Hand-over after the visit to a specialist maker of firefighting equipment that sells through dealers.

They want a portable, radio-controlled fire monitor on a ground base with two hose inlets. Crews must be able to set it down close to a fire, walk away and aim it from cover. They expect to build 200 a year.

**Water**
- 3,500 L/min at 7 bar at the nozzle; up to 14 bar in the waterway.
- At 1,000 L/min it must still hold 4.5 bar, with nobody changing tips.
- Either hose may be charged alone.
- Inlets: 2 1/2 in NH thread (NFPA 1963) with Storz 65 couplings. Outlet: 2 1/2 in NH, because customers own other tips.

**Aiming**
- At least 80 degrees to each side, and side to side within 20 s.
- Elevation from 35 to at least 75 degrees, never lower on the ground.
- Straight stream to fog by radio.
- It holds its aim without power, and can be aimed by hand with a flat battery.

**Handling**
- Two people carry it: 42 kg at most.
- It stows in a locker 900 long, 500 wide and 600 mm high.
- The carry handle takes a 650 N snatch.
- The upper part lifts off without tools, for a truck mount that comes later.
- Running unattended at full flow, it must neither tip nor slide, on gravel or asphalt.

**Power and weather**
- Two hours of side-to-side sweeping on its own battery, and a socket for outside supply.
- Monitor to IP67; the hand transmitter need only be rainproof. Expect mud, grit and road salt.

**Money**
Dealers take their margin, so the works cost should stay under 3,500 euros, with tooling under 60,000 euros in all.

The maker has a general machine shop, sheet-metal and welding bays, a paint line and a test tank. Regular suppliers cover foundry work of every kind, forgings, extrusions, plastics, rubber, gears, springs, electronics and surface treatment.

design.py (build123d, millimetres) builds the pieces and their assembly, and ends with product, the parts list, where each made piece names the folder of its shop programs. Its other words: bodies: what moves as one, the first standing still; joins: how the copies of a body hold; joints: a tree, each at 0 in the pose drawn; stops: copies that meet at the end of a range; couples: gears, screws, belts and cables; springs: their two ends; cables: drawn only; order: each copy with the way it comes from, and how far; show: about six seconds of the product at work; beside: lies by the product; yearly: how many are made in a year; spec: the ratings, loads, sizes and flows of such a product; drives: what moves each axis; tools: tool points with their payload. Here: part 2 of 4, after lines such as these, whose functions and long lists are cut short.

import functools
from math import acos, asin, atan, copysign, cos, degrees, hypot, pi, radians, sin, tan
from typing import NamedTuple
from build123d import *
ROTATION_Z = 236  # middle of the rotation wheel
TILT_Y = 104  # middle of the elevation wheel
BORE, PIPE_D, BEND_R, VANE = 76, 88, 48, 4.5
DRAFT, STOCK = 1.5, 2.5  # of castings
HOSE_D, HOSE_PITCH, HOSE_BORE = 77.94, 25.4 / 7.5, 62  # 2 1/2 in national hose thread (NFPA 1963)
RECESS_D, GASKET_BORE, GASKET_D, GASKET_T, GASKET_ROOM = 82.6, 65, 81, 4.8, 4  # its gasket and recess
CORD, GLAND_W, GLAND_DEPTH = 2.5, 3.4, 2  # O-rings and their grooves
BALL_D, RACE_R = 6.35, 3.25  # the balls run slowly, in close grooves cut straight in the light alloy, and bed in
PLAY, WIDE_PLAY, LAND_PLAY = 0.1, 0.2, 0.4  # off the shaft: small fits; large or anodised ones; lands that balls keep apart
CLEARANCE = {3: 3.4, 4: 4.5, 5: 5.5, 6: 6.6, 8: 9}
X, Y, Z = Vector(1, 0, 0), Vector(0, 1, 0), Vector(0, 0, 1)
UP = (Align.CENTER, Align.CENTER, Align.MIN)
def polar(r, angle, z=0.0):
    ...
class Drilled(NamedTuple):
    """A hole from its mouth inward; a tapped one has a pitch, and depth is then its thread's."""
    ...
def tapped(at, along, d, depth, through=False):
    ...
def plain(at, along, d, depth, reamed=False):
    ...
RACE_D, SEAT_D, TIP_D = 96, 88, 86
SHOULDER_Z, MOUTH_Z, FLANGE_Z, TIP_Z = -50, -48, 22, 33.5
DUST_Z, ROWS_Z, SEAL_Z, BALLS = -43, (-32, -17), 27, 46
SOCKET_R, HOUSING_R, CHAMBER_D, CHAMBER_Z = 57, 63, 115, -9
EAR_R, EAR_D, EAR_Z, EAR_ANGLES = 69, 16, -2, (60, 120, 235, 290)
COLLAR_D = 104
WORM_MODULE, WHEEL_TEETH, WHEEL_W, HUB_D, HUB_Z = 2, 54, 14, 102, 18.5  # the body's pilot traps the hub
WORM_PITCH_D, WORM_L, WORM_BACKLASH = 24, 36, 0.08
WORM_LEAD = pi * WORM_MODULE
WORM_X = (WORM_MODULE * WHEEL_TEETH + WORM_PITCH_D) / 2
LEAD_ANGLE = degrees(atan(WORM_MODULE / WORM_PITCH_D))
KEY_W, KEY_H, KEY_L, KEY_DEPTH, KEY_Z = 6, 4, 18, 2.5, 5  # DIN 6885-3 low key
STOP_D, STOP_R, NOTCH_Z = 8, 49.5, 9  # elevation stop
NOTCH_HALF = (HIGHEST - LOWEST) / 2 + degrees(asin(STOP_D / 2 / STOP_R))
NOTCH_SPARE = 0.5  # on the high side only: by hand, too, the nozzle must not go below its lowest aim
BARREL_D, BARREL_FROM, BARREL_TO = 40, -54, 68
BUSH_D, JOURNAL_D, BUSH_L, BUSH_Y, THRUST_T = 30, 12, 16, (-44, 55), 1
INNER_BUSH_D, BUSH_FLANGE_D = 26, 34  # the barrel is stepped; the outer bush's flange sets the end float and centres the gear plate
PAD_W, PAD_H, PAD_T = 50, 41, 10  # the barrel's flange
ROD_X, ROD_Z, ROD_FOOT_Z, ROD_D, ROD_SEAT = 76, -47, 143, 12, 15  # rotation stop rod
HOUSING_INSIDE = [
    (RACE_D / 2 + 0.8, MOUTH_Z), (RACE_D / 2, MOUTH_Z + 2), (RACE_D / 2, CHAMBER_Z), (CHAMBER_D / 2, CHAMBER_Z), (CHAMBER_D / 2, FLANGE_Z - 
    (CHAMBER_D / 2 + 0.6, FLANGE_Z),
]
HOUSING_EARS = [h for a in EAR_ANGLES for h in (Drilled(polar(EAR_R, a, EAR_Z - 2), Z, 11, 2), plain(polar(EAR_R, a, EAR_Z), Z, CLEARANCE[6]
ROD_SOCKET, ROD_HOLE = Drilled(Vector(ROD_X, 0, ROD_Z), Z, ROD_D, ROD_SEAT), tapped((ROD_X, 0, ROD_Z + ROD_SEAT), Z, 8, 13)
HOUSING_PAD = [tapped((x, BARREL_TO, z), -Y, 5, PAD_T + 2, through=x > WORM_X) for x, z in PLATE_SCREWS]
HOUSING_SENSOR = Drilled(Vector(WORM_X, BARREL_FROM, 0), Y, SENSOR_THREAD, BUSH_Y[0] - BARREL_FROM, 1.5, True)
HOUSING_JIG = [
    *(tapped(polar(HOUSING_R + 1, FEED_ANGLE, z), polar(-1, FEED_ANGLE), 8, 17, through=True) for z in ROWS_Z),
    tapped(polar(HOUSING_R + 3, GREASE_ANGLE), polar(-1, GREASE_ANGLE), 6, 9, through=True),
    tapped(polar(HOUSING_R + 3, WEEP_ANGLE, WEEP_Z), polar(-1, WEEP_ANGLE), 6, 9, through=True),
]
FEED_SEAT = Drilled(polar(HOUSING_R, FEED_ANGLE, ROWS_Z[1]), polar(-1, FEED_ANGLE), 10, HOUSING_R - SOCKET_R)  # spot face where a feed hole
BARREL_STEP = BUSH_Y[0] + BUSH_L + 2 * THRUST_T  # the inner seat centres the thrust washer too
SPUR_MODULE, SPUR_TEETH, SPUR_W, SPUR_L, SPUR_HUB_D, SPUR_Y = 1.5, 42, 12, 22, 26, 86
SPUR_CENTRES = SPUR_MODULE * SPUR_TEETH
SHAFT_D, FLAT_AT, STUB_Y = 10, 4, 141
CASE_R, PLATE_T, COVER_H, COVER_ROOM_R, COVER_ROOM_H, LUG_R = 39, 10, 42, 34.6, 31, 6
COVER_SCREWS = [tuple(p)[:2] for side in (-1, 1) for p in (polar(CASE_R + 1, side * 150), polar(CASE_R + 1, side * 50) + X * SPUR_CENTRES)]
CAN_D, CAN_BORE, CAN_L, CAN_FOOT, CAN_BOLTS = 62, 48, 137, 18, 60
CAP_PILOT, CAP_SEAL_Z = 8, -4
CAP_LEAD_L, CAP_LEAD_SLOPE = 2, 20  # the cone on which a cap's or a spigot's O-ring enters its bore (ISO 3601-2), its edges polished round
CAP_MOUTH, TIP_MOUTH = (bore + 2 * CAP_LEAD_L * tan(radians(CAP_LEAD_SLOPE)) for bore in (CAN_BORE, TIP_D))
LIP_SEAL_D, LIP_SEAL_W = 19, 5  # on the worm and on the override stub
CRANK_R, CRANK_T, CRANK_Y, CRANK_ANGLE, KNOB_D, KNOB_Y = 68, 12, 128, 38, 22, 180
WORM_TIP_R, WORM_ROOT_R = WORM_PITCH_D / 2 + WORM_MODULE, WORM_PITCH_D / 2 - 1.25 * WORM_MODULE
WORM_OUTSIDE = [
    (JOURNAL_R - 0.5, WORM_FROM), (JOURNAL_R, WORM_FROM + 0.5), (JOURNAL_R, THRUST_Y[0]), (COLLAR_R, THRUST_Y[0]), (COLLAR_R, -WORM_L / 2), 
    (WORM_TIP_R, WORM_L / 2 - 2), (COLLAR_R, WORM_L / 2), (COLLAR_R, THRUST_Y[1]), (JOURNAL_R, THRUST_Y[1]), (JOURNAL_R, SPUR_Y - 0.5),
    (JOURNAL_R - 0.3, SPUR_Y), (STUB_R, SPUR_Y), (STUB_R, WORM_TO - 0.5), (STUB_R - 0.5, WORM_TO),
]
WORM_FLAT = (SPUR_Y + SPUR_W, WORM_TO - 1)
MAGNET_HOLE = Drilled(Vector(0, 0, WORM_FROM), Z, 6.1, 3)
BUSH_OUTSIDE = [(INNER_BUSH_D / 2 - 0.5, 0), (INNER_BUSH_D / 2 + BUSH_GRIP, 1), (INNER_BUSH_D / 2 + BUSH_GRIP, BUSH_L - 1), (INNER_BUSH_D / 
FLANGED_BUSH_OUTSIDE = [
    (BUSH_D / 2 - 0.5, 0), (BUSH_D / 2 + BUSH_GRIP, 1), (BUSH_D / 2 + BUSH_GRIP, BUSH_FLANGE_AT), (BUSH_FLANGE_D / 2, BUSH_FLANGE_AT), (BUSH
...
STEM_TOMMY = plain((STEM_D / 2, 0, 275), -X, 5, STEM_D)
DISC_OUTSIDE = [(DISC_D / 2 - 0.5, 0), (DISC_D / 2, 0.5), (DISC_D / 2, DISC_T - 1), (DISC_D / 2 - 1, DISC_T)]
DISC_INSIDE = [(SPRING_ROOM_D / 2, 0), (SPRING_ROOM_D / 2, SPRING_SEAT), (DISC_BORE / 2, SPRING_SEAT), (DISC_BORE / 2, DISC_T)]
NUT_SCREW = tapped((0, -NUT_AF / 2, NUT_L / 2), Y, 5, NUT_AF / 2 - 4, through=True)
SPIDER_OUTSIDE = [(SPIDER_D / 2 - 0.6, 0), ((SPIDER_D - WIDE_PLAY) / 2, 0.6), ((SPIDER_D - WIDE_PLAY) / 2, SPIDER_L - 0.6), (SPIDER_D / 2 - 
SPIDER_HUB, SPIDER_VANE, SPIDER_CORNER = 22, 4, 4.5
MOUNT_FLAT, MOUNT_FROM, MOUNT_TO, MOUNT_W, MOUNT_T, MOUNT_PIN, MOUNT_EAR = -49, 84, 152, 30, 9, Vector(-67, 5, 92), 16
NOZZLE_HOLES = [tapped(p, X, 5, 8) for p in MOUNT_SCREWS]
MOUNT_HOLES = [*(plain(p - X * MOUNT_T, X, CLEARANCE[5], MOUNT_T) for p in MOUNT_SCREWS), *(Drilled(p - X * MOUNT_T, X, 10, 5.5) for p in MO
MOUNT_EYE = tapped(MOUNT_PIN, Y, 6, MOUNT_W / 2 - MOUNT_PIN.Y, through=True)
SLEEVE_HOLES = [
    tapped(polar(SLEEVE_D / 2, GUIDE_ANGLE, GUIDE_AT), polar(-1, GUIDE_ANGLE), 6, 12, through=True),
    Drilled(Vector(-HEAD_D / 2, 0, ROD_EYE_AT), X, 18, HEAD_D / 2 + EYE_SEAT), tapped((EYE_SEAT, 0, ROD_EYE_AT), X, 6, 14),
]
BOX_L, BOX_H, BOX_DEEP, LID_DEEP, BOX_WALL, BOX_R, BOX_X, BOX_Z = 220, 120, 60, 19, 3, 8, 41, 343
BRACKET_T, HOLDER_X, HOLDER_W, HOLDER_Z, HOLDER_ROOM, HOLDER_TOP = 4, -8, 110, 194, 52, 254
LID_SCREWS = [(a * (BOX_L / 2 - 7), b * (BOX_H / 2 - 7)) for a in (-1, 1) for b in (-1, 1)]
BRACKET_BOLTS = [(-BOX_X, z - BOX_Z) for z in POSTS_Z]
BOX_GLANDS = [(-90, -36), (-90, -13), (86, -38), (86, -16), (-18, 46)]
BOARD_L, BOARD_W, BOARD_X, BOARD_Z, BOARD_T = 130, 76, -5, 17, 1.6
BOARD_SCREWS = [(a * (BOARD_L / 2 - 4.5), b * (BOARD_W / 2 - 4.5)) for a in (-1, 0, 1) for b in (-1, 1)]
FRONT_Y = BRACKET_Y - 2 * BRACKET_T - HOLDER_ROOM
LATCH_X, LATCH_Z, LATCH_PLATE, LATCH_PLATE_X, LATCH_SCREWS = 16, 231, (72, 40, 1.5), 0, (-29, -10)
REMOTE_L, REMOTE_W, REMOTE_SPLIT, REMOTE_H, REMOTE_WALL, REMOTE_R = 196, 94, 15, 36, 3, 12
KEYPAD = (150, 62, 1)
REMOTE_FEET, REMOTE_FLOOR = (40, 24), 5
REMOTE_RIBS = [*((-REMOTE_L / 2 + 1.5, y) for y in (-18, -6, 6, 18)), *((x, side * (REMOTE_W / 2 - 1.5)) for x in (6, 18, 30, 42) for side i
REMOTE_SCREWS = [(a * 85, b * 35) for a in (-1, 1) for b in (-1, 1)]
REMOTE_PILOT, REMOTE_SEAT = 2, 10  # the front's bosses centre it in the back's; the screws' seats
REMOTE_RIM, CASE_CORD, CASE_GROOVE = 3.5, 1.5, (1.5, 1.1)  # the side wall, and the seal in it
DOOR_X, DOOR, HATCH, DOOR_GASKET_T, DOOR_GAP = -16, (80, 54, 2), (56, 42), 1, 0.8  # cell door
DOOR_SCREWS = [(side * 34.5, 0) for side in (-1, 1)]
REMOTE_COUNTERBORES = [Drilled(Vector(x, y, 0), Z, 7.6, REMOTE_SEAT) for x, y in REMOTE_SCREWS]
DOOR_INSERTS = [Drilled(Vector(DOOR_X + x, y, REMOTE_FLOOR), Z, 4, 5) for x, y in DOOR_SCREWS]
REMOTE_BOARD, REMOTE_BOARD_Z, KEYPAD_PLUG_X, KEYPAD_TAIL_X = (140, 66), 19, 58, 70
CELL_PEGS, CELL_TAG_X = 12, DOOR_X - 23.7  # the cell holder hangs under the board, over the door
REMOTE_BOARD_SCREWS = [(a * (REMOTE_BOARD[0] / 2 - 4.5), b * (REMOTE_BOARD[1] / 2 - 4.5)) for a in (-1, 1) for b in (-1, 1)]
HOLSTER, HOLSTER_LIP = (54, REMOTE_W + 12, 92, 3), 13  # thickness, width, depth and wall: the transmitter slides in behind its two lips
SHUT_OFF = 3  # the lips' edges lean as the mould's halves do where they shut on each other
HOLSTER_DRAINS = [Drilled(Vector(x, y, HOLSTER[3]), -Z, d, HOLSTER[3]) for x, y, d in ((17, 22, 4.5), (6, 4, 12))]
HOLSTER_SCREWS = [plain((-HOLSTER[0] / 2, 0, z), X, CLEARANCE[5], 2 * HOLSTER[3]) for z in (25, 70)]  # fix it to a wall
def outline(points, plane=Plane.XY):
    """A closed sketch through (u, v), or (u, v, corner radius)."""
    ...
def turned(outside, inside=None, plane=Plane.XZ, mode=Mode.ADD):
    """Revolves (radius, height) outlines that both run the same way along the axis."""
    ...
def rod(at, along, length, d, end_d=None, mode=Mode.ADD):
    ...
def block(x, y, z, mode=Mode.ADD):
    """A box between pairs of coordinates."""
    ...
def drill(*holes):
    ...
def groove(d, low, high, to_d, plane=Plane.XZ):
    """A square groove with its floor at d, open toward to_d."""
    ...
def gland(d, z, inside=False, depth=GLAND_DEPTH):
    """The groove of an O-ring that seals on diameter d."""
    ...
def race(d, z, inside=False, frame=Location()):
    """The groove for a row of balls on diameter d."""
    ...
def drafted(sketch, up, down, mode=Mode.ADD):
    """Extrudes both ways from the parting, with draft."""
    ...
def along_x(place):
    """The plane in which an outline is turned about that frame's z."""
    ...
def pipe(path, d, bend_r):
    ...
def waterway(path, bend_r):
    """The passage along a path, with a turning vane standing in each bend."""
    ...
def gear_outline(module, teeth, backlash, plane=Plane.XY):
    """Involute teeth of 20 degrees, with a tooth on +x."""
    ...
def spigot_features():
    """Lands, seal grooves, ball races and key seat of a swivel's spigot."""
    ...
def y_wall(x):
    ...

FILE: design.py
def y_chamber(room=False):
    """The Y body's skin, or the room in it: full ellipses on smooth curves through the rows."""
    rates = [[(v - u) / (b[0] - a[0]) for u, v in zip(a, b)] for a, b in zip(Y_ROWS, Y_ROWS[1:])]
    slopes = [rates[0], *([2 * p * q / (p + q) if p * q > 0 else 0 for p, q in zip(a, b)] for a, b in zip(rates, rates[1:])), rates[-1]]
    wires = []
    for x in range(Y_ROWS[0][0], Y_ROWS[-1][0] + 1, 16):
        k = max(i for i, row in enumerate(Y_ROWS[:-1]) if row[0] <= x)
        h = Y_ROWS[k + 1][0] - Y_ROWS[k][0]
        t = (x - Y_ROWS[k][0]) / h
        _, half, low, high, n = ((1 + 2 * t) * (1 - t) ** 2 * a + t * (1 - t) ** 2 * h * p + t * t * (3 - 2 * t) * b + t * t * (t - 1) * h * q for a, b, p, q in zip(Y_ROWS[k], Y_ROWS[k + 1], slopes[k], slopes[k + 1]))
        half, low, high = (size + way * room * y_wall(x) * hypot(1, rates[k][i]) for i, size, way in ((1, half, -1), (2, low, 1), (3, high, -1)))
        points = []
        for a in (radians(15 * i - 90) for i in range(24)):
            r = (abs(cos(a)) ** n + abs(sin(a)) ** n) ** (-1 / n)
            points.append((x - 2 * room, half * r * cos(a), (low + high) / 2 + (high - low) / 2 * r * sin(a)))
        wires.append(Wire([Edge.make_spline(points, periodic=True, parameters=list(range(25)))]))
    with BuildPart() as part:
        add(Solid.make_loft(wires))
        for inlet in INLETS:
            if room:
                half, near, far = Y_END_HALF, CHAMBER_END - 20, CHAMBER_END + 100
                end = [(half, CHAMBER_END, Y_CORNER), (half, near), (2 * half, near), (2 * half, far)]
                extrude(outline([*end, *[(-u, *rest) for u, *rest in end[::-1]]], along_x(inlet)), 250, both=True, mode=Mode.SUBTRACT)  # the end wall, with coves
            else:
                split(bisect_by=Plane(inlet * Pos(0, 0, BODY_END)), keep=Keep.BOTTOM)
    return part.part


BASE_PATH = [Vector(0, 0, STUB_TOP), Vector(0, 0, NECK_Z), Vector(ELBOW_R + 2, 0, NECK_Z)]


@functools.cache
def base_water():
    with BuildPart() as part:
        add(waterway(BASE_PATH, ELBOW_R))
        add(y_chamber(room=True))
        rod((CLAPPER_X, 0, PLUG_Z), Z, 22, 26, mode=Mode.SUBTRACT)
        rod((CLAPPER_X, 0, INLET_Z + CLAPPER_HUB / 2 + 0.7), Z, 40, 20, mode=Mode.SUBTRACT)
    return part.part


def rear_leg():
    """A rear leg along +x, hollow from below."""
    (near, *root), (far, *tip) = REAR_ROWS[1:]
    pocket = [(x, *(a + (b - a) * (x - near) / (far - near) for a, b in zip(root, tip))) for x in (near + 40, far - 34)]
    with BuildPart() as part:
        for rows, wall, mode in ((REAR_ROWS, 0, Mode.ADD), (pocket, 8, Mode.SUBTRACT)):
            for x, width, low, high in rows:
                with BuildSketch(Plane.YZ.offset(x)), Locations((0, (low + high) / 2 - wall)):
                    RectangleRounded(width - 2 * wall, high - low, 4)
            loft(ruled=True, mode=mode)
    return part.part


def cast_plate(sketch, thickness, radius=2):
    """A plate about its sketch, with rounded rims."""
    with BuildPart() as part:
        extrude(sketch, thickness / 2, both=True)
        fillet([edge for side in part.faces().filter_by(Plane(sketch.face())) for edge in side.edges()], radius)
    return part.part


def foot_boss(at):
    rod(Vector(at) + Z * LEG_PARTING, Z, FOOT_TOP - LEG_PARTING + STOCK, FOOT_D + 1, FOOT_D)
    rod(Vector(at) + Z * LEG_PARTING, -Z, LEG_PARTING - FOOT_Z - 5, FOOT_D + 1, FOOT_D - 1)
    rod(Vector(at) + Z * (FOOT_Z + 5), -Z, 5, FOOT_D - 1, FOOT_D - 12)


def foot_features(at):
    rod(Vector(at) + Z * FOOT_TOP, Z, 10, FOOT_FACE, mode=Mode.SUBTRACT)
    drill(*foot_holes(at))


def lock_ears(side):
    """The block in which the slot for one of the collar's tongues is milled."""
    ear = [(40, 74), (EARS_OUT, 100, 10), (EARS_OUT, EARS_TOP, 5), (58, EARS_TOP), (58, OUTLET_Z - 1), (40, OUTLET_Z - 1)]
    with BuildPart() as part:
        extrude(outline([(side * p[0], *p[1:]) for p in ear], Plane.YZ), EARS_CAST_W / 2, both=True)
        chamfer([edge for face in part.faces().filter_by(Axis.X) for edge in face.edges()], EAR_CHAMFER)
        notch = [(EARS_OUT - SLOT_NOTCH, SLOT_Z + 1), (EARS_OUT + 1, SLOT_Z - SLOT_NOTCH), (EARS_OUT + 1, SLOT_Z + SLOT_NOTCH)]
        extrude(outline([(side * y, z) for y, z in notch], Plane.YZ), SLOT_W / 2, both=True, mode=Mode.SUBTRACT)
    return part.part


@functools.cache
def base_skin():
    with BuildPart() as part:
        add(pipe(BASE_PATH, PIPE_D - 1, ELBOW_R))
        add(y_chamber())
        turned([(PIPE_D / 2 - 2, OUTLET_Z - 26), (OUTLET_D / 2, OUTLET_Z - 16), (OUTLET_D / 2, OUTLET_Z), (STUB_D / 2, OUTLET_Z), (STUB_D / 2, STUB_TOP)])
        for inlet in INLETS:
            turned([(BOSS_D / 2 - 6, BODY_END - 10), (BOSS_D / 2 + 1, BODY_END - 1), (BOSS_D / 2, BOSS_END - 2), (BOSS_D / 2 - 2, BOSS_END)], plane=along_x(inlet))
        rod((CLAPPER_X, 0, PLUG_Z), Z, 8, 28, 32)
        rod(VENT_AT, -Z, 14, 22, 28)
        with BuildSketch(Plane.XY.offset(LABEL_Z)), Locations((LABEL_AT, 0)):
            RectangleRounded(*LABEL_SIZE, 5)
        extrude(amount=-8, taper=-20)
        for leg, foot in zip(REAR_LEGS, REAR_FEET):
            add(rear_leg().moved(leg))
            foot_boss(foot)
        for root, hinge, back, top in zip(LEG_ROOTS, LEG_HINGES, (75, 85, 85), (LUG_TOP + 22, RING_Z + 12, RING_Z + 12)):
            knuckle = [(2, HEEL_FROM + 6), (2, LEG_PARTING - 1), (LUG_END, PIVOT_Z + 6), (LUG_END, FOOT_Z, LUG_END - 0.5), (-14, FOOT_Z, 6), (-22, 40), (-22, HEEL_FROM + 6)]
            stop = [(STOP_FACE, LUG_TOP), (STOP_FACE, HEEL_FROM + 1), (-22, HEEL_FROM + 1), (-22, top, 4), (-10, top, 6)]
            for frame, lug, low, high in ((hinge, knuckle, (14, 28), HEEL_FROM + 5), (root, stop, (HEEL_FROM + 2,) * 2, top - 4)):
                add(frame * cast_plate(outline(lug, Plane.XZ), LUG_W))
                extrude(outline([(-15, low[0]), (-back, low[1]), (-back, high), (-15, high)], along_x(frame)), 5, both=True)  # rib
        with BuildSketch(Plane(Rot(0, 0, 83) * Plane.XZ.location)), Locations((RING_R, RING_Z)):
            Circle(RING_D / 2)
        revolve(axis=Axis.Z, revolution_arc=194)
        for side in (-1, 1):
            add(lock_ears(side))
    return part.part


def lock_slot(side):
    with BuildSketch(Plane.XY.offset(SLOT_Z)) as sketch, Locations((0, side * (SLOT_FROM + 25))):
        RectangleRounded(SLOT_W, 50, 5.5)
    return sketch.sketch


def slot_mouth(side, back=0):
    """The vee that chamfers both upright edges of a lock slot, or a vee that lies so much further out."""
    half = SLOT_W / 2 + SLOT_CHAMFER
    return [(x, side * (EARS_OUT - half + abs(x) + back)) for x in (-half - 1, 0, half + 1)]


def ear_cut():
    """What the cutter sweeps along an ear's outer face."""
    with BuildPart() as part:
        with BuildSketch(Plane.XY.offset(EAR_CUT_Z)):
            SlotCenterToCenter(EAR_CUT[1] - EAR_CUT[0], EAR_CUTTER, rotation=90)
        extrude(amount=EARS_TOP)
        fillet(part.faces().sort_by(Axis.Z)[0].edges(), EAR_CUTTER_R)
    return part.part


def make_base_body():
    with BuildPart() as part:
        add(base_skin())
        add(base_water(), mode=Mode.SUBTRACT)
        stub_r = (STUB_D - WIDE_PLAY) / 2
        turned([(OUTLET_D / 2, OUTLET_Z), (OUTLET_D / 2, STUB_TOP)], [(stub_r, OUTLET_Z), (stub_r, STUB_TOP - STUB_LEAD / tan(radians(LEAD_SLOPE))), (stub_r - STUB_LEAD, STUB_TOP)], mode=Mode.SUBTRACT)
        for inlet in INLETS:
            turned(INLET_BORE, plane=along_x(inlet), mode=Mode.SUBTRACT)
            race(INLET_RACE_D, INLET_ROW_AT, True, inlet)
        for side in (-1, 1):
            extrude(lock_slot(side), EARS_TOP, mode=Mode.SUBTRACT)
            extrude(outline(slot_mouth(side), Plane.XY.offset(SLOT_Z)), EARS_TOP, dir=Z, mode=Mode.SUBTRACT)
            lead = [(-SLOT_W / 2, EARS_TOP - SLOT_LEAD), (SLOT_W / 2, EARS_TOP - SLOT_LEAD), (SLOT_W / 2 + SLOT_LEAD, EARS_TOP), (-SLOT_W / 2 - SLOT_LEAD, EARS_TOP)]
            extrude(outline(lead, Plane.XZ.offset(-side * LOCK_Y)), EARS_OUT - LOCK_Y, both=True, mode=Mode.SUBTRACT)
        with GridLocations(2 * EARS_HALF + EAR_CUTTER, sum(EAR_CUT), 2, 2):
            add(ear_cut(), mode=Mode.SUBTRACT)
        for foot in REAR_FEET:
            rod(foot + Z * FOOT_TOP, Z, 10, FOOT_FACE, mode=Mode.SUBTRACT)
        drill(*CLAMP_HOLES, *BASE_TOP_HOLES, *BASE_JIG, *CLAPPER_HOLES)
    return part.part


def leg_root(width, heel_top, fork, hinge=Location()):
    """The fork for the pivot bolt and the heel that bears on the base."""
    with BuildPart() as part:
        with BuildSketch(Plane.XY.offset(LEG_PARTING)) as cheeks:
            with Locations(*[hinge * Pos(17, side * (fork + FORK_W) / 4) for side in (-1, 1)]):
                Rectangle(58, (fork - FORK_W) / 2 + 1)
            Rectangle(4 * width, width + 1, mode=Mode.INTERSECT)
            fillet(cheeks.vertices(), 2.5)
        drafted(cheeks.sketch, LEG_TOP - LEG_PARTING - 0.5, LEG_PARTING - 4)
        side_view = [(-11, PIVOT_Z - 11, 10), (8, PIVOT_Z - 11, 10), (50, LEG_UNDER + 6), (50, heel_top), (-14, heel_top)]
        extrude(outline(side_view, along_x(hinge)), width, both=True, mode=Mode.INTERSECT)
        with BuildSketch(Plane.XY.offset(LEG_PARTING)) as heel, Locations((STOP_FACE + HEEL_T / 2, 0)):
            RectangleRounded(HEEL_T + 2 * STOCK, width - 1, 3)
        drafted(heel.sketch, heel_top - LEG_PARTING, 0)
        fillet(part.faces().sort_by(Axis.Z)[-1].edges(), 1.5)
    return part.part


def leg_arm(plan, under, slope=()):
    """A leg from its plan at the parting, with its upper edges rounded; its upper side is level, or slopes through two points."""
    high = max([LEG_TOP, *(z for _, z in slope)])
    with BuildPart() as part:
        drafted(outline(plan, Plane.XY.offset(LEG_PARTING)), high - LEG_PARTING, LEG_PARTING - under)
        if slope:
            extrude(outline([*slope, (slope[1][0], 2 * high), (slope[0][0], 2 * high)], Plane.XZ), 50, both=True, mode=Mode.SUBTRACT)
        fillet(part.faces().sort_by(Axis.Z)[-1].edges(), LEG_ROUND)
    return part.part


def cheek_cuts(fork):
    """The cutter's ways along both sides of the pressed cheek, which give the friction washer and the nut true faces."""
    return [[(x, y) for x in FRICTION_CUT] for y in (FRICTION_CUTTER / 2 - FRICTION_FACE, NUT_SEAT_DEPTH - (fork + FRICTION_CUTTER) / 2)]


def leg_features(width, length, fork, hinge=Location()):
    block((0, STOP_FACE), (-width, width), (HEEL_FROM - 2, 100), Mode.SUBTRACT)
    with BuildSketch(Plane(hinge)) as cuts:
        for (start, y), (end, _) in cheek_cuts(fork):
            SlotCenterPoint(((start + end) / 2, y), (end, y), FRICTION_CUTTER)
    extrude(cuts.sketch, FRICTION_TOP, mode=Mode.SUBTRACT)
    foot_features((length, 0))
    drill(*fork_holes(fork, hinge))


@functools.cache
def front_leg_casting():
    with BuildPart() as part:
        add(leg_root(FRONT_ROOT, FRONT_HEEL, FRONT_ROOT))
        top = [(14, FRONT_ROOT / 2 - 2), (47, FRONT_ROOT / 2 - 2, 20), (120, FRONT_W / 2, 30), (FRONT_L, FRONT_W / 2)]
        add(leg_arm([*[(u, -v, *radius) for u, v, *radius in top], *top[::-1]], LEG_UNDER - 1, FRONT_SLOPE))
        foot_boss((FRONT_L, 0))
        add(chain_eye())
    return part.part


def chain_eye():
    with BuildPart() as part:
        with BuildSketch(Plane.XY.offset(LEG_PARTING)) as plan, Locations((EYE_AT.X - 8, 0)):
            Rectangle(70, 9)
        drafted(plan.sketch, 42, 0)
        extrude(
            outline([(EYE_AT.X - 34, LEG_TOP - 1), (EYE_AT.X + 17, LEG_TOP - 1), (EYE_AT.X + 15, EYE_AT.Z + 14, 12), (EYE_AT.X - 10, EYE_AT.Z + 14, 12)], Plane.XZ),
            10, both=True, mode=Mode.INTERSECT,
        )
    return part.part


EYE_HOLE = plain(EYE_AT + Y * 5, -Y, EYE_D, 10)


def make_front_leg():
    with BuildPart() as part:
        add(front_leg_casting())
        leg_features(FRONT_ROOT, FRONT_L, FRONT_ROOT)
        drill(EYE_HOLE)
    return part.part


SIDE_HINGE = Rot(0, 0, SIDE_SKEW)


@functools.cache
def side_leg_casting():
    with BuildPart() as part:
        add(leg_root(SIDE_W, SIDE_HEEL, SIDE_FORK, SIDE_HINGE))
        u, v = SIDE_HOLE
        half = SIDE_W / 2 - 1.5
        plan = [
            (2, -half), (u - 28, -half, 14), (u - 14, v - 24, 17), (u + 12, v - 24, 17), (u + 28, -15, 14), (SIDE_L, -13), (SIDE_L, 13), (u - 8, half, 40), (14, half),
            (14, -3),
        ]
        add(leg_arm(plan, LEG_UNDER + 1))
        extrude(outline([(30, 4 - half, 3), (u - 24, 4 - half, 3), (u - 24, half - 4, 3), (30, half - 4, 3)], Plane.XY.offset(LEG_TOP)), -1, mode=Mode.SUBTRACT)  # label field
        foot_boss((SIDE_L, 0))
    return part.part


SIDE_LEG_HOLE = plain((*SIDE_HOLE, LEG_TOP), -Z, SIDE_HOLE_D, LEG_TOP - LEG_UNDER)


@functools.cache
def make_side_leg():
    with BuildPart() as part:
        add(side_leg_casting())
        leg_features(SIDE_W, SIDE_L, SIDE_FORK, SIDE_HINGE)
        drill(SIDE_LEG_HOLE)
    return part.part


def make_far_side_leg():
    with BuildPart() as part:
        add(make_side_leg())
        mirror(about=Plane.XZ, mode=Mode.REPLACE)
    return part.part


PIVOT_SLEEVE_R = (PIVOT_SLEEVE_D - PLAY) / 2
PIVOT_SLEEVE_OUTSIDE = [(PIVOT_SLEEVE_R - 0.2, 0), (PIVOT_SLEEVE_R, 0.2), (PIVOT_SLEEVE_R, PIVOT_SLEEVE_L - 0.2), (PIVOT_SLEEVE_R - 0.2, PIVOT_SLEEVE_L)]


def make_pivot_sleeve():
    with BuildPart() as part:
        turned(PIVOT_SLEEVE_OUTSIDE, [(PIVOT_D / 2, 0), (PIVOT_D / 2, PIVOT_SLEEVE_L)])
    return part.part


def make_spike():
    with BuildPart() as part:
        turned(SPIKE_OUTSIDE)
    return part.part


def make_spike_cap():
    with BuildPart() as part:
        turned(SPIKE_CAP_OUTSIDE)
        groove(*SPIKE_CAP_RELIEF, SPIKE_CAP_D)
        drill(SPIKE_CAP_BORE, SPIKE_CAP_TOMMY)
    return part.part


def coil(wire, outer, fitted_length, **_):
    with BuildPart() as part:
        turned([(outer / 2, 0), (outer / 2, fitted_length)], [(outer / 2 - wire, 0), (outer / 2 - wire, fitted_length)])
    return part.part


def make_spike_spring():
    return coil(**SPIKE_SPRING)


def make_inlet_swivel():
    with BuildPart() as part:
        turned(SWIVEL_OUTSIDE, SWIVEL_INSIDE)
        groove(RECESS_D, HOSE_SEAT, HOSE_SEAT + RECESS_W, HOSE_BORE)
        gland(INLET_D, INLET_SEAL_AT)
        race(INLET_RACE_D, INLET_ROW_AT)
        drill(*SWIVEL_SPANNER)
    return part.part


def clapper_outline():
    with BuildSketch() as sketch:
        with Locations((CLAPPER_ARM, 0)):
            Circle(CLAPPER_D / 2)
        with Locations((CLAPPER_ARM / 2 - 4, 0)):
            RectangleRounded(CLAPPER_ARM + 8, CLAPPER_HUB, 2)
    return sketch.sketch


def make_clapper():
    with BuildPart() as part:
        extrude(clapper_outline(), CLAPPER_T)
        drill(CLAPPER_EYE)
    return part.part


def make_clapper_face():
    with BuildPart() as part:
        Cylinder(CLAPPER_D / 2, FACE_T, align=UP)
    return part.part


def hexagon(across, low, high, mode=Mode.ADD):
    with BuildSketch(Plane.XY.offset(low)) as sketch:
        RegularPolygon(across / 2, 6, major_radius=False)
    extrude(sketch.sketch, high - low, mode=mode)


def make_clapper_pin():
    with BuildPart() as part:
        turned(CLAPPER_PIN_OUTSIDE)
        hexagon(CLAPPER_PIN_HEX, PLUG_SEAT - CLAPPER_PIN_HEAD, PLUG_SEAT)
        groove(*CLAPPER_PIN_RELIEF, 14)
    return part.part


# ================================================================ swivels and drives
@functools.cache
def collar_skin():
    with BuildPart() as part:
        turned([(COLLAR_D / 2, COLLAR_FOOT), (COLLAR_D / 2, SHOULDER_Z), (RACE_D / 2 + 1, SHOULDER_Z), (RACE_D / 2 + 1, TIP_Z)])
        for side in (-1, 1):
            drafted(outline([(side * p[0], p[1] - ROTATION_Z, *p[2:]) for p in TONGUE], Plane.YZ), TONGUE_CAST_W / 2, TONGUE_CAST_W / 2)
    return part.part


def tongue_flanks():
    """What is milled off beside the tongues, downward from each sketch: under the collar, and as high as the base's ears."""
    flanks = []
    for inner, z in ((40, COLLAR_FOOT - 0.5), (COLLAR_D / 2, EARS_TOP + 2 - ROTATION_Z)):
        with BuildSketch(Plane.XY.offset(z)) as sketch, GridLocations(TONGUE_W + 14, inner + EARS_OUT + 7, 2, 2):
            RectangleRounded(14, EARS_OUT + 7 - inner, 5.5)
        flanks += sketch.sketch.faces()
    return flanks


def make_inlet_collar():
    with BuildPart() as part:
        add(collar_skin())
        extrude(tongue_flanks(), 50, dir=-Z, mode=Mode.SUBTRACT)
        rod((0, 0, COLLAR_FOOT), -Z, 50, TONGUE_BORE, mode=Mode.SUBTRACT)
        turned([*COLLAR_INSIDE, (BORE / 2, TIP_Z)], mode=Mode.SUBTRACT)
        gland(STUB_D - WIDE_PLAY, COLLAR_SEAL, True)
        for side in (-1, 1):
            lead = [(TONGUE_W / 2 - TONGUE_LEAD, TONGUE_FOOT), (TONGUE_W / 2, TONGUE_FOOT), (TONGUE_W / 2, TONGUE_FOOT + TONGUE_LEAD / tan(radians(LEAD_SLOPE)))]
            extrude(outline([(side * x, z) for x, z in lead], Plane.XZ), EARS_OUT, both=True, mode=Mode.SUBTRACT)
        spigot_features()
        drill(*COLLAR_HOLES)
    return part.part


ELBOW_PATH = [Vector(0, 0, TIP_Z), Vector(0, 0, -TILT_Y), Vector(BEND_R + 1, 0, -TILT_Y)]
OUTLET = Plane((0, 0, -TILT_Y), x_dir=Y, z_dir=X).location  # z along the jet


@functools.cache
def elbow_skin():
    with BuildPart() as part:
        add(pipe([Vector(0, 0, SHOULDER_Z - 1), *ELBOW_PATH[1:]], ELBOW_D, BEND_R))
        turned([(ELBOW_D / 2 - 2, SHOULDER_Z - 8), (COLLAR_D / 2, SHOULDER_Z - 3), (COLLAR_D / 2, SHOULDER_Z), (RACE_D / 2 + 1, SHOULDER_Z), (RACE_D / 2 + 1, TIP_Z)])
        turned([(ELBOW_D / 2 - 3, BEND_R - 4), (LIP_D / 2 - 1, BEND_R + 2), *LIP_EDGE, *OUTLET_THREAD], plane=along_x(OUTLET))
    return part.part


@functools.cache
def elbow_water():
    with BuildPart() as part:
        add(waterway(ELBOW_PATH, BEND_R))
        turned([(BORE / 2, BEND_R + 1), (HOSE_BORE / 2, LIP_AT - 1), (HOSE_BORE / 2, OUTLET_END)], plane=along_x(OUTLET))
    return part.part


def make_outlet_elbow():
    with BuildPart() as part:
        add(elbow_skin())
        add(elbow_water(), mode=Mode.SUBTRACT)
        groove(*OUTLET_RELIEF, HOSE_D + 2, along_x(OUTLET))
        spigot_features()
    return part.part


def flange_outline(radius, ear_d, plane=Plane.XY):
    with BuildSketch(plane) as sketch:
        Circle(radius)
        for angle in EAR_ANGLES:
            SlotCenterPoint(polar(EAR_R - 10, angle), polar(EAR_R, angle), ear_d)
    return sketch.sketch


@functools.cache
def housing_skin():
    with BuildPart() as part:
        turned([(SOCKET_R - 0.5, MOUTH_Z - STOCK), (SOCKET_R + 0.3, CHAMBER_Z - 9), (HOUSING_R, CHAMBER_Z - 3), (HOUSING_R + 0.4, 0), (HOUSING_R - 0.2, FLANGE_Z + STOCK)])
        drafted(flange_outline(HOUSING_R - 2, EAR_D), FLANGE_Z + STOCK, 4)
        drafted(outline([(40, 30), (WORM_X, 30), (WORM_X, BARREL_TO - 2), (37, BARREL_TO - 2), (30, 45)]), PAD_H / 2 - 4, 3)  # web to the barrel
        turned([(2, BARREL_FROM - STOCK - 1.5), (BARREL_D / 2, BARREL_FROM - STOCK), (BARREL_D / 2, BARREL_TO)], plane=Plane((WORM_X, 0, 0), x_dir=X, z_dir=Z))
        with BuildSketch() as pad, Locations((WORM_X, BARREL_TO - (PAD_T - STOCK) / 2)):
            Rectangle(PAD_W, PAD_T + STOCK)
        drafted(pad.sketch, PAD_H / 2, PAD_H / 2)
        rod((ROD_X, 0, 0), -Z, -ROD_Z, 26, 24)
        drafted(outline([(50, -7), (ROD_X, -7), (ROD_X, 7), (50, 7)]), 0, -ROD_Z - 3)  # web to the rod's boss
    return part.part


def make_swivel_housing():
    with BuildPart() as part:
        add(housing_skin())
        block((-2 * WORM_X, 2 * WORM_X), (-2 * WORM_X, 2 * WORM_X), (MOUTH_Z, FLANGE_Z), Mode.INTERSECT)
        block((WORM_X - PAD_W / 2, WORM_X + PAD_W), (BARREL_TO, BARREL_TO + 5), (-PAD_H, PAD_H), Mode.SUBTRACT)
        rod((WORM_X, BARREL_FROM, 0), -Y, 2 * STOCK, BARREL_D + 1, mode=Mode.SUBTRACT)
        turned(HOUSING_INSIDE, mode=Mode.SUBTRACT)
        for z in ROWS_Z:
            race(RACE_D, z, inside=True)
        rod((WORM_X, BARREL_STEP, 0), Y, BARREL_TO - BARREL_STEP, BUSH_D, mode=Mode.SUBTRACT)
        rod((WORM_X, BUSH_Y[0], 0), Y, BARREL_STEP - BUSH_Y[0], INNER_BUSH_D, mode=Mode.SUBTRACT)
        rod((WORM_X, BARREL_TO, 0), -Y, 0.6, BUSH_D + 1.2, BUSH_D, mode=Mode.SUBTRACT)
        drill(*HOUSING_EARS, *HOUSING_PAD, ROD_SOCKET, ROD_HOLE, HOUSING_SENSOR, FEED_SEAT, *HOUSING_JIG)
    return part.part


def wheel_notch():
    """The gap in the hub in which the elevation stop runs."""
    return outline([(0, 0), *(tuple(polar(1.3 * HUB_D / 2, 180 + end))[:2] for end in (-NOTCH_HALF - NOTCH_SPARE, NOTCH_HALF))], Plane.XY.offset(NOTCH_Z))


def make_worm_wheel():
    twist = degrees(WHEEL_W * tan(radians(LEAD_ANGLE)) / (WORM_MODULE * WHEEL_TEETH / 2))
    with BuildPart() as part:
        teeth = gear_outline(WORM_MODULE, WHEEL_TEETH, 0.1, Plane.XY.offset(-WHEEL_W / 2).rotated((0, 0, -twist / 2)))
        add(Solid.extrude_linear_with_rotation(teeth, (0, 0, 0), Z * WHEEL_W, twist))
        turned(WHEEL_OUTSIDE[2:])
        turned(WHEEL_INSIDE, mode=Mode.SUBTRACT)
        block((0, KEYWAY_TO), (-KEY_W / 2, KEY_W / 2), (-WHEEL_W, 2 * HUB_Z), Mode.SUBTRACT)
        extrude(wheel_notch(), HUB_Z, dir=Z, mode=Mode.SUBTRACT)
    return part.part


WORM_GAP = WORM_LEAD / 2 + WORM_BACKLASH  # at the pitch line

def make_worm():
    """Single start, right hand, with a gap on -x in the middle."""
    with BuildPart() as part:
        turned(WORM_OUTSIDE)
        gap = [(-r, side * (WORM_GAP / 2 + (r - WORM_PITCH_D / 2) * tan(radians(20)))) for r, side in ((WORM_ROOT_R, -1), (WORM_TIP_R + 0.5, -1), (WORM_TIP_R + 0.5, 1), (WORM_ROOT_R, 1))]
        path = Rot(0, 0, 180) * Edge.make_helix(WORM_LEAD, WORM_LEAD, WORM_PITCH_D / 2)
        turn = Solid.sweep(outline(gap, Plane.XZ).face(), path, is_frenet=True)
        for k in range(-4, 4):
            add(turn.moved(Pos(0, 0, k * WORM_LEAD)), mode=Mode.SUBTRACT)
        block((FLAT_AT, SHAFT_D), (-SHAFT_D, SHAFT_D), WORM_FLAT, Mode.SUBTRACT)
        drill(MAGNET_HOLE)
    return part.part


def make_worm_bush():
    with BuildPart() as part:
        turned(BUSH_OUTSIDE, BUSH_INSIDE)
    return part.part


def make_flanged_worm_bush():
    with BuildPart() as part:
        turned(FLANGED_BUSH_OUTSIDE, BUSH_INSIDE)
    return part.part


def make_spur_gear():
    with BuildPart() as part:
        extrude(gear_outline(SPUR_MODULE, SPUR_TEETH, 0.12), SPUR_W)
        turned(SPUR_OUTSIDE[2:])
        turned(SPUR_INSIDE, mode=Mode.SUBTRACT)
        drill(SPUR_SCREW)
    return part.part


def case_outline():
    with BuildSketch() as sketch:
        with Locations((SPUR_CENTRES / 2, 0)):
            SlotCenterToCenter(SPUR_CENTRES, 2 * CASE_R)
        with Locations(*COVER_SCREWS):
            Circle(LUG_R)
        fillet(
            sketch.vertices().filter_by(lambda v: any(abs(hypot(v.X - x, v.Y - y) - LUG_R) < 0.01 for x, y in COVER_SCREWS) and hypot(v.X - min(max(v.X, 0), SPUR_CENTRES), v.Y) < CASE_R + 0.01),
            8.5,
        )
    return sketch.sketch


def cover_room():
    with BuildSketch() as sketch:
        with Locations((0, 0), (SPUR_CENTRES, 0)):
            Circle(COVER_ROOM_R)
        fillet(sketch.vertices().filter_by(lambda v: abs(v.Y) > 1), 5)
    return sketch.sketch


def make_gear_plate():
    with BuildPart() as part:
        extrude(case_outline(), PLATE_T)
        for x, d, depth in PLATE_SEATS:
            rod((x, 0, 0), Z, depth, d, mode=Mode.SUBTRACT)
        rod((0, 0, PLATE_T), -Z, LIP_SEAL_W, LIP_SEAL_D, mode=Mode.SUBTRACT)
        drill(*PLATE_HOLES)
    return part.part


def make_gear_cover():
    with BuildPart() as part:
        extrude(case_outline(), COVER_H)
        chamfer(part.faces().sort_by(Axis.Z)[-1].edges(), 2)
        extrude(cover_room(), COVER_ROOM_H, mode=Mode.SUBTRACT)
        rod((SPUR_CENTRES, 0, COVER_H), -Z, LIP_SEAL_W, LIP_SEAL_D, mode=Mode.SUBTRACT)
        drill(*COVER_HOLES)
    return part.part


def make_motor_can():
    with BuildPart() as part:
        turned(CAN_OUTSIDE, CAN_INSIDE)
        drill(GLAND_SEAT, *CAN_HOLES)
    return part.part


def make_cap():
    with BuildPart() as part:
        turned(CAP_OUTSIDE)
        gland(CAN_BORE, CAP_SEAL_Z)
        drill(*CAP_HOLES)
    return part.part


def crank_outline():
    (big, small), lean = CRANK_ENDS, degrees(asin((CRANK_ENDS[0] - CRANK_ENDS[1]) / CRANK_R))
    with BuildSketch() as sketch:
        Circle(big)
        with Locations((-CRANK_R, 0)):
            Circle(small)
        Polygon(polar(big, 90 + lean), polar(small, 90 + lean) - X * CRANK_R, polar(small, -90 - lean) - X * CRANK_R, polar(big, -90 - lean), align=None)
    return sketch.sketch


def make_crank():
    with BuildPart() as part:
        extrude(crank_outline(), CRANK_T)
        drill(*CRANK_HOLES)
    return part.part


def make_stop_rod():
    with BuildPart() as part:
        turned(ROD_OUTSIDE)
        groove(*ROD_RELIEF, 10)
        drill(ROD_TOMMY)
    return part.part


# ================================================================ curved body
def flange():
    """The curved body's end on a swivel housing, in the swivel's frame."""
    with BuildPart() as part:
        extrude(flange_outline(*BODY_FLANGE, Plane.XY.offset(FLANGE_Z)), FLANGE_T)
        turned([((CHAMBER_D - PLAY) / 2 - 0.6, FLANGE_Z - PILOT_T), ((CHAMBER_D - PLAY) / 2, FLANGE_Z - PILOT_T + 0.6), ((CHAMBER_D - PLAY) / 2, FLANGE_Z + 1), (NECK_D / 2 + 3, FLANGE_Z + FLANGE_T), (NECK_D / 2 - 1, FLANGE_Z + FLANGE_T + 2), (PIPE_D / 2 - 1, NECK_Z_END + 4)])
    return part.part


@functools.cache
def body_skin():
    with BuildPart() as part:
        add(pipe(BODY_PATH, PIPE_D, BEND_R))
        for swivel in SWIVELS:
            add(flange().moved(swivel))
        turned([(WELL_D / 2 - 8, ARCH_Z - 12), (WELL_D / 2 - 4, WELL_FLOOR - 16), (WELL_D / 2, WELL_FLOOR - 6), (WELL_D / 2, WELL_TOP)])
        for z in POSTS_Z:
            rod((0, BRACKET_Y, z), Y, -BRACKET_Y - 18, POST_D, POST_D + 4)
        with BuildSketch(Plane(HANDLE)):
            RectangleRounded(HANDLE_FOOT[0] + 2, HANDLE_FOOT[1] + 2, 6)
        extrude(amount=-28, taper=-8)
    return part.part


@functools.cache
def body_water():
    return waterway(BODY_PATH, BEND_R)


def make_curved_body():
    with BuildPart() as part:
        add(body_skin())
        add(body_water(), mode=Mode.SUBTRACT)
        for swivel in SWIVELS:
            turned([(TIP_MOUTH / 2, FLANGE_Z - PILOT_T), (TIP_D / 2, FLANGE_Z - PILOT_T + CAP_LEAD_L), (TIP_D / 2, TIP_ROOM)], plane=along_x(swivel), mode=Mode.SUBTRACT)
            drill(*(moved(swivel, h) for h in FLANGE_HOLES))
        turned([(CAN_BORE / 2, WELL_FLOOR), (CAN_BORE / 2, WELL_TOP - CAP_LEAD_L), (CAP_MOUTH / 2, WELL_TOP)], mode=Mode.SUBTRACT)
        drill(moved(TILT, STOP_HOLE), *BODY_JIG)
    return part.part


@functools.cache
def handle_casting():
    length, width, thick = HANDLE_FOOT
    height = HANDLE_R - HANDLE_SEAT
    with BuildPart() as part:
        drafted(outline([(-width / 2, -STOCK), (width / 2, -STOCK), (width / 2, thick + 0.5, 2), (-width / 2, thick + 0.5, 2)], Plane.YZ), length / 2, length / 2)
        near, far = ARM_Y
        arm = [(-width / 2, 1), (width / 2 - 2, 1), (width / 2 - 2, thick - 1), (far + 5, 13, 10), (far, height), (near, height), (near, 28, 10), (far - 1, 4, 10)]
        drafted(outline(arm, Plane.YZ), ARM_W / 2, ARM_W / 2)
        grip = Plane((0, GRIP_SHIFT, height), x_dir=X, z_dir=-Z)
        turned(
            [(GRIP_D / 2 - 4, -GRIP_L / 2), (GRIP_D / 2, 2 - GRIP_L / 2), (GRIP_D / 2, GRIP_L / 2 - 2), (GRIP_D / 2 - 4, GRIP_L / 2)],
            [(0, -GRIP_L / 2 - 0.5), (0, GRIP_L / 2 + 0.5)], Plane(grip.origin, x_dir=X, z_dir=Z),
        )
    return part.part


def make_handle():
    with BuildPart() as part:
        add(handle_casting())
        block((-GRIP_L, GRIP_L), (-GRIP_L, GRIP_L), (-5, 0), Mode.SUBTRACT)
        drill(*HANDLE_SEATS, *HANDLE_HOLES)
    return part.part


# ================================================================ nozzle
def make_nozzle_swivel():
    with BuildPart() as part:
        turned(COUPLING_OUTSIDE, [*COUPLING_THREAD, *COUPLING_LAND])
        groove(RECESS_D, NOZZLE_SEAT - RECESS_W, NOZZLE_SEAT, HOSE_BORE)
        race(TAIL_D, TAIL_ROW_AT, inside=True)
        drill(*COUPLING_SPANNER, COUPLING_FEED)
    return part.part


def make_nozzle_inlet():
    with BuildPart() as part:
        turned(INLET_OUTSIDE, INLET_INSIDE)
        groove(*JOINT_RELIEFS[0], JOINT_LAND)
        gland(JOINT_LAND, JOINT_SEAL_AT)
        race(TAIL_D, TAIL_ROW_AT)
    return part.part


def guide_slot():
    with BuildSketch(Plane(polar(NOZZLE_R - GUIDE_DEPTH, GUIDE_ANGLE), x_dir=Z, z_dir=polar(1, GUIDE_ANGLE))) as sketch:
        SlotCenterPoint((sum(GUIDE_SLOT) / 2, 0), (GUIDE_SLOT[1], 0), GUIDE_W)
    return sketch.sketch


def make_nozzle_body():
    with BuildPart() as part:
        turned(NOZZLE_OUTSIDE, NOZZLE_INSIDE)
        groove(*JOINT_RELIEFS[1], SPIDER_D)
        gland(NOZZLE_D, SLEEVE_SEAL_AT)
        extrude(guide_slot(), 5, mode=Mode.SUBTRACT)
        at, width, depth, angle = NOTCH
        with BuildSketch(Plane(polar(NOZZLE_R - depth, angle, at), x_dir=Z, z_dir=polar(1, angle))):
            Rectangle(width, NOZZLE_D)
        extrude(amount=5, mode=Mode.SUBTRACT)
        block((MOUNT_FLAT, -NOZZLE_D), (-NOZZLE_D, NOZZLE_D), (BODY_FROM, MOUNT_TO + 0.5), Mode.SUBTRACT)
        drill(*NOZZLE_HOLES)
    return part.part


def make_pattern_sleeve():
    with BuildPart() as part:
        turned(SLEEVE_OUTSIDE, SLEEVE_INSIDE)
        drill(*SLEEVE_HOLES)
    return part.part


def make_baffle():
    with BuildPart() as part:
        turned(BAFFLE_OUTSIDE, BAFFLE_INSIDE)
    return part.part


def make_baffle_spring():
    return coil(**BAFFLE_SPRING)


STEM_GROOVES = [(STEM_SEAL[0], STEM_SEAL_AT - 1.4, STEM_SEAL_AT + 1.4), (9.4, SPIDER_AT + SPIDER_L - 3.5, SPIDER_AT + SPIDER_L)]


def make_stem():
    with BuildPart() as part:
        turned(STEM_OUTSIDE)
        for sizes in STEM_GROOVES:
            groove(*sizes, STEM_BAR + 1)
        drill(STEM_TOMMY)
    return part.part


def make_spring_disc():
    with BuildPart() as part:
        turned(DISC_OUTSIDE, DISC_INSIDE)
    return part.part


NUT_CROWN = [(NUT_AF / 2 + 3, NUT_L - 3.5), (NUT_AF / 2 - 0.5, NUT_L)]


def make_stem_nut():
    with BuildPart() as part:
        hexagon(NUT_AF, 0, NUT_L)
        turned([(NUT_CROWN[0][0], 0), *NUT_CROWN], mode=Mode.INTERSECT)
        drill(tapped((0, 0, NUT_L), -Z, 12, NUT_L, through=True), NUT_SCREW)
    return part.part


def spider_windows():
    with BuildSketch() as sketch:
        Circle(PASSAGE_D / 2)
        Circle(SPIDER_HUB / 2, mode=Mode.SUBTRACT)
        with PolarLocations(PASSAGE_D / 4 + 2, 3):
            Rectangle(PASSAGE_D / 2, SPIDER_VANE, mode=Mode.SUBTRACT)
        fillet(sketch.vertices(), SPIDER_CORNER)
    return sketch.sketch


def make_spider():
    with BuildPart() as part:
        turned(SPIDER_OUTSIDE)
        extrude(spider_windows(), SPIDER_L, mode=Mode.SUBTRACT)
        drill(tapped((0, 0, SPIDER_L), -Z, 12, SPIDER_L, through=True))
    return part.part


MOUNT_TOP = MOUNT_PIN.X - 8


def make_actuator_mount():
    with BuildPart() as part:
        block((MOUNT_FLAT, MOUNT_FLAT - MOUNT_T), (-MOUNT_W / 2, MOUNT_W / 2), (MOUNT_FROM, MOUNT_TO))
        block((MOUNT_FLAT, MOUNT_TOP), (MOUNT_PIN.Y, MOUNT_W / 2), (MOUNT_FROM, MOUNT_FROM + MOUNT_EAR))
        drill(*MOUNT_HOLES, MOUNT_EYE)
    return part.part


# ================================================================ bracket, boards, transmitter
def bracket_back():
    """The upright sheet behind box and battery, in x and z, with its holes."""
    left, right, low, high = BOX_X - BOX_L / 2 - 2, BOX_X + BOX_L / 2 + 2, BOX_Z - BOX_H / 2 - 2, BOX_Z + BOX_H / 2 + 2
    a, b, foot = HOLDER_X - HOLDER_W / 2, HOLDER_X + HOLDER_W / 2, HOLDER_Z + 2 * BRACKET_T
    with BuildSketch() as sketch:
        add(outline([(a, foot), (b, foot), (b, low, 5), (right, low, 6), (right, high, 6), (left, high, 6), (left, low, 3), (a, low, 3)]))
        for places, d in ((BRACKET_BOLTS, CLEARANCE[8]), (LID_SCREWS, CLEARANCE[4]), (BOX_GLANDS, 19)):
            with Locations(*[(x + BOX_X, y + BOX_Z) for x, y in places]):
                Circle(d / 2, mode=Mode.SUBTRACT)
    return sketch.sketch


BRACKET_HOLES = [plain((LATCH_X, FRONT_Y, LATCH_Z), Y, CLEARANCE[6], BRACKET_T), *(tapped((x, FRONT_Y, LATCH_Z), Y, 3, BRACKET_T, through=True) for x in LATCH_SCREWS)]


def make_bracket():
    t, back, foot = BRACKET_T, BRACKET_Y, HOLDER_Z + 2 * BRACKET_T
    with BuildPart() as part:
        extrude(Plane.XZ.offset(-back) * bracket_back(), t)
        cradle = [
            (back, foot + 1), (back, HOLDER_Z, 2 * t), (FRONT_Y, HOLDER_Z, 2 * t), (FRONT_Y, HOLDER_TOP), (FRONT_Y + t, HOLDER_TOP),
            (FRONT_Y + t, HOLDER_Z + t, t), (back - t, HOLDER_Z + t, t), (back - t, foot + 1),
        ]
        extrude(outline(cradle, Plane.YZ.offset(HOLDER_X)), HOLDER_W / 2, both=True)
        drill(*BRACKET_HOLES)
    return part.part


def latch_plate_outline():
    with BuildSketch() as sketch:
        RectangleRounded(*LATCH_PLATE[:2], 2)
        for x, d in ((LATCH_X, CLEARANCE[6]), *((x, CLEARANCE[3]) for x in LATCH_SCREWS)):
            with Locations((x - LATCH_PLATE_X, 0)):
                Circle(d / 2, mode=Mode.SUBTRACT)
    return sketch.sketch


def make_latch_plate():
    with BuildPart() as part:
        extrude(latch_plate_outline(), LATCH_PLATE[2])
    return part.part


def slab(length, width, radius, low, high, mode=Mode.ADD):
    with BuildSketch(Plane.XY.offset(low)) as sketch:
        RectangleRounded(length, width, radius)
    extrude(sketch.sketch, high - low, mode=mode)


def board(length, width, screws, pegs=()):
    with BuildPart() as part:
        block((-length / 2, length / 2), (-width / 2, width / 2), (0, BOARD_T))
        drill(*(plain((x, y, BOARD_T), -Z, d, BOARD_T) for places, d in ((screws, 3.2), (pegs, 3.45)) for x, y in places))
    return part.part


def make_control_board():
    return board(BOARD_L, BOARD_W, BOARD_SCREWS)


def make_transmitter_board():
    return board(*REMOTE_BOARD, REMOTE_BOARD_SCREWS, [(DOOR_X, side * CELL_PEGS) for side in (-1, 1)])  # for the cell holder


def tub(length, width, radius, rim_z, depth, corner):
    """A drafted solid from its rim to its closed end, which lies depth above it."""
    with BuildPart() as part:
        with BuildSketch(Plane.XY.offset(rim_z)):
            RectangleRounded(length, width, radius)
        extrude(amount=depth, taper=DRAFT)
        fillet(part.faces().sort_by(Axis.Z)[-(depth > 0)].edges(), corner)
    return part.part


def remote_waist(wall=0):
    """What is left out under the case between its four feet; with a wall."""
    with BuildSketch() as sketch:
        Rectangle(REMOTE_L + 20, REMOTE_W + 20)
        with GridLocations(REMOTE_L, REMOTE_W, 2, 2):
            RectangleRounded(*(2 * (size - wall) for size in REMOTE_FEET), 8 - wall, mode=Mode.SUBTRACT)
    with BuildPart() as part:
        extrude(sketch.sketch, REMOTE_FLOOR + wall, taper=2 * DRAFT)
    return part.part


def remote_hull(depth):
    """The outside of one half of the transmitter's case, with its grip ribs."""
    with BuildPart() as part:
        add(tub(REMOTE_L, REMOTE_W, REMOTE_R, REMOTE_SPLIT, depth, 5))
        rib_l = abs(depth) - 6
        for x, y in REMOTE_RIBS:
            rod((x, y, REMOTE_SPLIT), Z * copysign(1, depth), rib_l, 5, 5 - rib_l / 12)
        if depth > 0:
            slab(KEYPAD[0] + 1, KEYPAD[1] + 1, 4.5, REMOTE_H - KEYPAD[2], REMOTE_H, Mode.SUBTRACT)
        else:
            add(remote_waist(), mode=Mode.SUBTRACT)
    return part.part


def remote_shell(depth):
    with BuildPart() as room:
        add(tub(REMOTE_L - 2 * REMOTE_RIM, REMOTE_W - 2 * REMOTE_RIM, REMOTE_R - REMOTE_RIM, REMOTE_SPLIT, depth - copysign(REMOTE_WALL, depth), 2))
        add(remote_waist(REMOTE_WALL), mode=Mode.SUBTRACT)
    with BuildPart() as part:
        add(remote_hull(depth))
        add(room.part, mode=Mode.SUBTRACT)
    return part.part


def rim_line(grown=0):
    """The middle of the case's rim, or a line so far outside it."""
    with BuildSketch(Plane.XY.offset(REMOTE_SPLIT)) as sketch:
        RectangleRounded(REMOTE_L - REMOTE_RIM + 2 * grown, REMOTE_W - REMOTE_RIM + 2 * grown, REMOTE_R - REMOTE_RIM / 2 + grown)
    return sketch.sketch


def cored(*holes, mode=Mode.SUBTRACT):
    """Moulded holes, narrowing from their mouths."""
    for h in holes:
        rod(h.at, h.along, h.depth, h.d, h.d - h.depth / 40, mode)


def make_transmitter_back():
    width, depth = CASE_GROOVE
    with BuildPart() as part:
        add(remote_shell(-REMOTE_SPLIT))
        extrude(rim_line(width / 2) - rim_line(-width / 2), -depth, taper=DRAFT, mode=Mode.SUBTRACT)
        with BuildSketch(Plane.XY.offset(REMOTE_FLOOR)) as hatch, Locations((DOOR_X, 0)):
            RectangleRounded(*HATCH, 2)
        extrude(hatch.sketch, REMOTE_WALL, taper=-DRAFT, mode=Mode.SUBTRACT)
        for x, y in REMOTE_SCREWS:
            rod((x, y, 2), Z, REMOTE_SPLIT - 2, 12, 11.4)
            cored(Drilled(Vector(x, y, REMOTE_SPLIT), -Z, 6.3, REMOTE_PILOT + 0.2))
            drill(plain((x, y, 0), Z, CLEARANCE[3], REMOTE_SPLIT))
        for x, y in REMOTE_BOARD_SCREWS:
            rod((x, y, 2), Z, REMOTE_BOARD_Z - 2, 6.6, 6)
            cored(Drilled(Vector(x, y, REMOTE_BOARD_Z), -Z, 2.4, 12))
        for hole in DOOR_INSERTS:
            rod(hole.at + Z, Z, hole.depth + 1, 8.4, 8)
        cored(*REMOTE_COUNTERBORES, *DOOR_INSERTS)
    return part.part


def make_transmitter_front():
    with BuildPart() as part:
        add(remote_shell(REMOTE_H - REMOTE_SPLIT))
        block((KEYPAD_TAIL_X - 2, KEYPAD_TAIL_X + 2), (-8, 8), (REMOTE_SPLIT, REMOTE_H), Mode.SUBTRACT)  # for the keypad's tail
        for x, y in REMOTE_SCREWS:
            foot = Vector(x, y, REMOTE_SPLIT - REMOTE_PILOT)
            rod(foot, Z, REMOTE_H - foot.Z - 2, 6, 6.8)
            cored(Drilled(foot, Z, 2.5, 17))
    return part.part


def door_outline(window=False):
    with BuildSketch() as sketch:
        RectangleRounded(*DOOR[:2], 5)
        with Locations(*DOOR_SCREWS):
            Circle(CLEARANCE[3] / 2, mode=Mode.SUBTRACT)
        if window:
            RectangleRounded(*HATCH, 2, mode=Mode.SUBTRACT)
    return sketch.sketch


def make_cell_door():
    with BuildPart() as part:
        extrude(door_outline(), DOOR[2])
    return part.part


def make_door_gasket():
    with BuildPart() as part:
        extrude(door_outline(window=True), DOOR_GASKET_T)
    return part.part


def holster_hull():
    thick, width, depth, _ = HOLSTER
    return tub(thick, width, 7, depth, -depth, 2.5)


def holster_window():
    """The open front between the lips: it starts at the floor's edge, and leans outward on all three sides."""
    thick, width, depth, wall = HOLSTER
    half, lean = width / 2 - HOLSTER_LIP, (depth - wall) * tan(radians(SHUT_OFF))
    floor_edge = thick / 2 - (depth - wall) * tan(radians(DRAFT))
    with BuildPart() as part:
        for z, front, side in ((wall, floor_edge, half - lean), (depth, floor_edge + lean, half)):
            with BuildSketch(Plane.XY.offset(z)):
                Rectangle(front, 2 * side, align=(Align.MIN, Align.CENTER))
        loft()
    return part.part


def holster_moulding():
    thick, width, depth, wall = HOLSTER
    with BuildPart() as part:
        add(holster_hull())
        add(tub(thick - 2 * wall, width - 2 * wall, 7 - wall, depth, wall - depth, 1), mode=Mode.SUBTRACT)
        add(holster_window(), mode=Mode.SUBTRACT)
        cored(*HOLSTER_DRAINS)
    return part.part


def make_holster():
    with BuildPart() as part:
        add(holster_moulding())
        drill(*HOLSTER_SCREWS)
    return part.part


# ================================================================ bought parts
CAP_HEADS = {3: (5.5, 2.5), 4: (7, 3), 5: (8.5, 4), 6: (10, 5), 8: (13, 6)}  # ISO 4762: head, key


@functools.cache
def cap_screw(d, length):
    with BuildPart() as part:
        turned([(d / 2, -length), (d / 2, 0), (CAP_HEADS[d][0] / 2, 0), (CAP_HEADS[d][0] / 2, d)])
        hexagon(CAP_HEADS[d][1], d / 2, d, Mode.SUBTRACT)
    return part.part


@functools.cache
def round_head_screw(d, length, head, high):
    with BuildPart() as part:
        turned([(d / 2, -length), (d / 2, 0), (head / 2, 0), (head / 2, 0.25 * high), (0.3 * head, high)])
        hexagon(0.6 * d, high / 3, high, Mode.SUBTRACT)
    return part.part


@functools.cache
def set_screw(d, length):
    with BuildPart() as part:
        rod((0, 0, 0), -Z, length, d)
        hexagon(d / 2, -length / 3, 0, Mode.SUBTRACT)
    return part.part


@functools.cache
def pivot_bolt(length):
    with BuildPart() as part:
        rod((0, 0, 0), -Z, length, 10)
        hexagon(16, 0, 6.4)
    return part.part


def make_locknut():
    with BuildPart() as part:
        hexagon(16, 0, 8.4)
        rod((0, 0, 8.4), Z, 3, 15, 13)
        rod((0, 0, 0), Z, 12, 10, mode=Mode.SUBTRACT)
    return part.part


@functools.cache
def ring(bore, outside, thick):
    with BuildPart() as part:
        turned([(outside / 2, 0), (outside / 2, thick)], [(bore / 2, 0), (bore / 2, thick)])
    return part.part


def make_disc_spring():
    """As it sits, with its outer rim on z = 0."""
    inner, outer, rise = DISC_SPRING_BORE / 2, DISC_SPRING_D / 2, DISC_SPRING_FITTED - DISC_SPRING_T
    with BuildPart() as part:
        turned([(outer, 0), (outer, DISC_SPRING_T)], [(inner, rise), (inner, DISC_SPRING_FITTED)])
    return part.part


@functools.cache
def o_ring(bore, cord=CORD):
    with BuildPart() as part:
        Torus((bore + cord) / 2, cord / 2)
    return part.part


@functools.cache
def pin(d, length):
    with BuildPart() as part:
        turned([(d / 2 - 0.2, 0), (d / 2, 0.2), (d / 2, length - 0.2), (d / 2 - 0.2, length)])
    return part.part


def make_ball():
    with BuildPart() as part:
        Sphere(BALL_D / 2)
    return part.part


def make_key():
    with BuildPart() as part:
        with BuildSketch(Plane.YZ):
            SlotOverall(KEY_L - 0.2, KEY_W - 0.02, rotation=90)
        extrude(amount=KEY_H)
    return part.part


def make_cable_gland():
    with BuildPart() as part:
        turned([(6, -8), (6, 5.5), (8.3, 5.5), (8.3, 16), (6, 22)])
        hexagon(15, 0, 3.5)
        rod((0, 0, -8), Z, 30, 6.5, mode=Mode.SUBTRACT)
    return part.part


def make_grease_nipple():
    with BuildPart() as part:
        turned([(3, -5.5), (3, 3), (2, 4), (2, 6), (3.2, 7.5), (2, 10)])
        hexagon(7, 0, 3)
    return part.part


def make_weep_valve():
    with BuildPart() as part:
        rod((0, 0, 0), -Z, 5.5, 6)
        hexagon(8, 0, 4)
        rod((0, 0, 4), Z, 1.5, 5, 4)
    return part.part


def make_port_plug():
    with BuildPart() as part:
        rod((0, 0, 0), -Z, 11, PORT_D)
        hexagon(17, 0, 6)
    return part.part
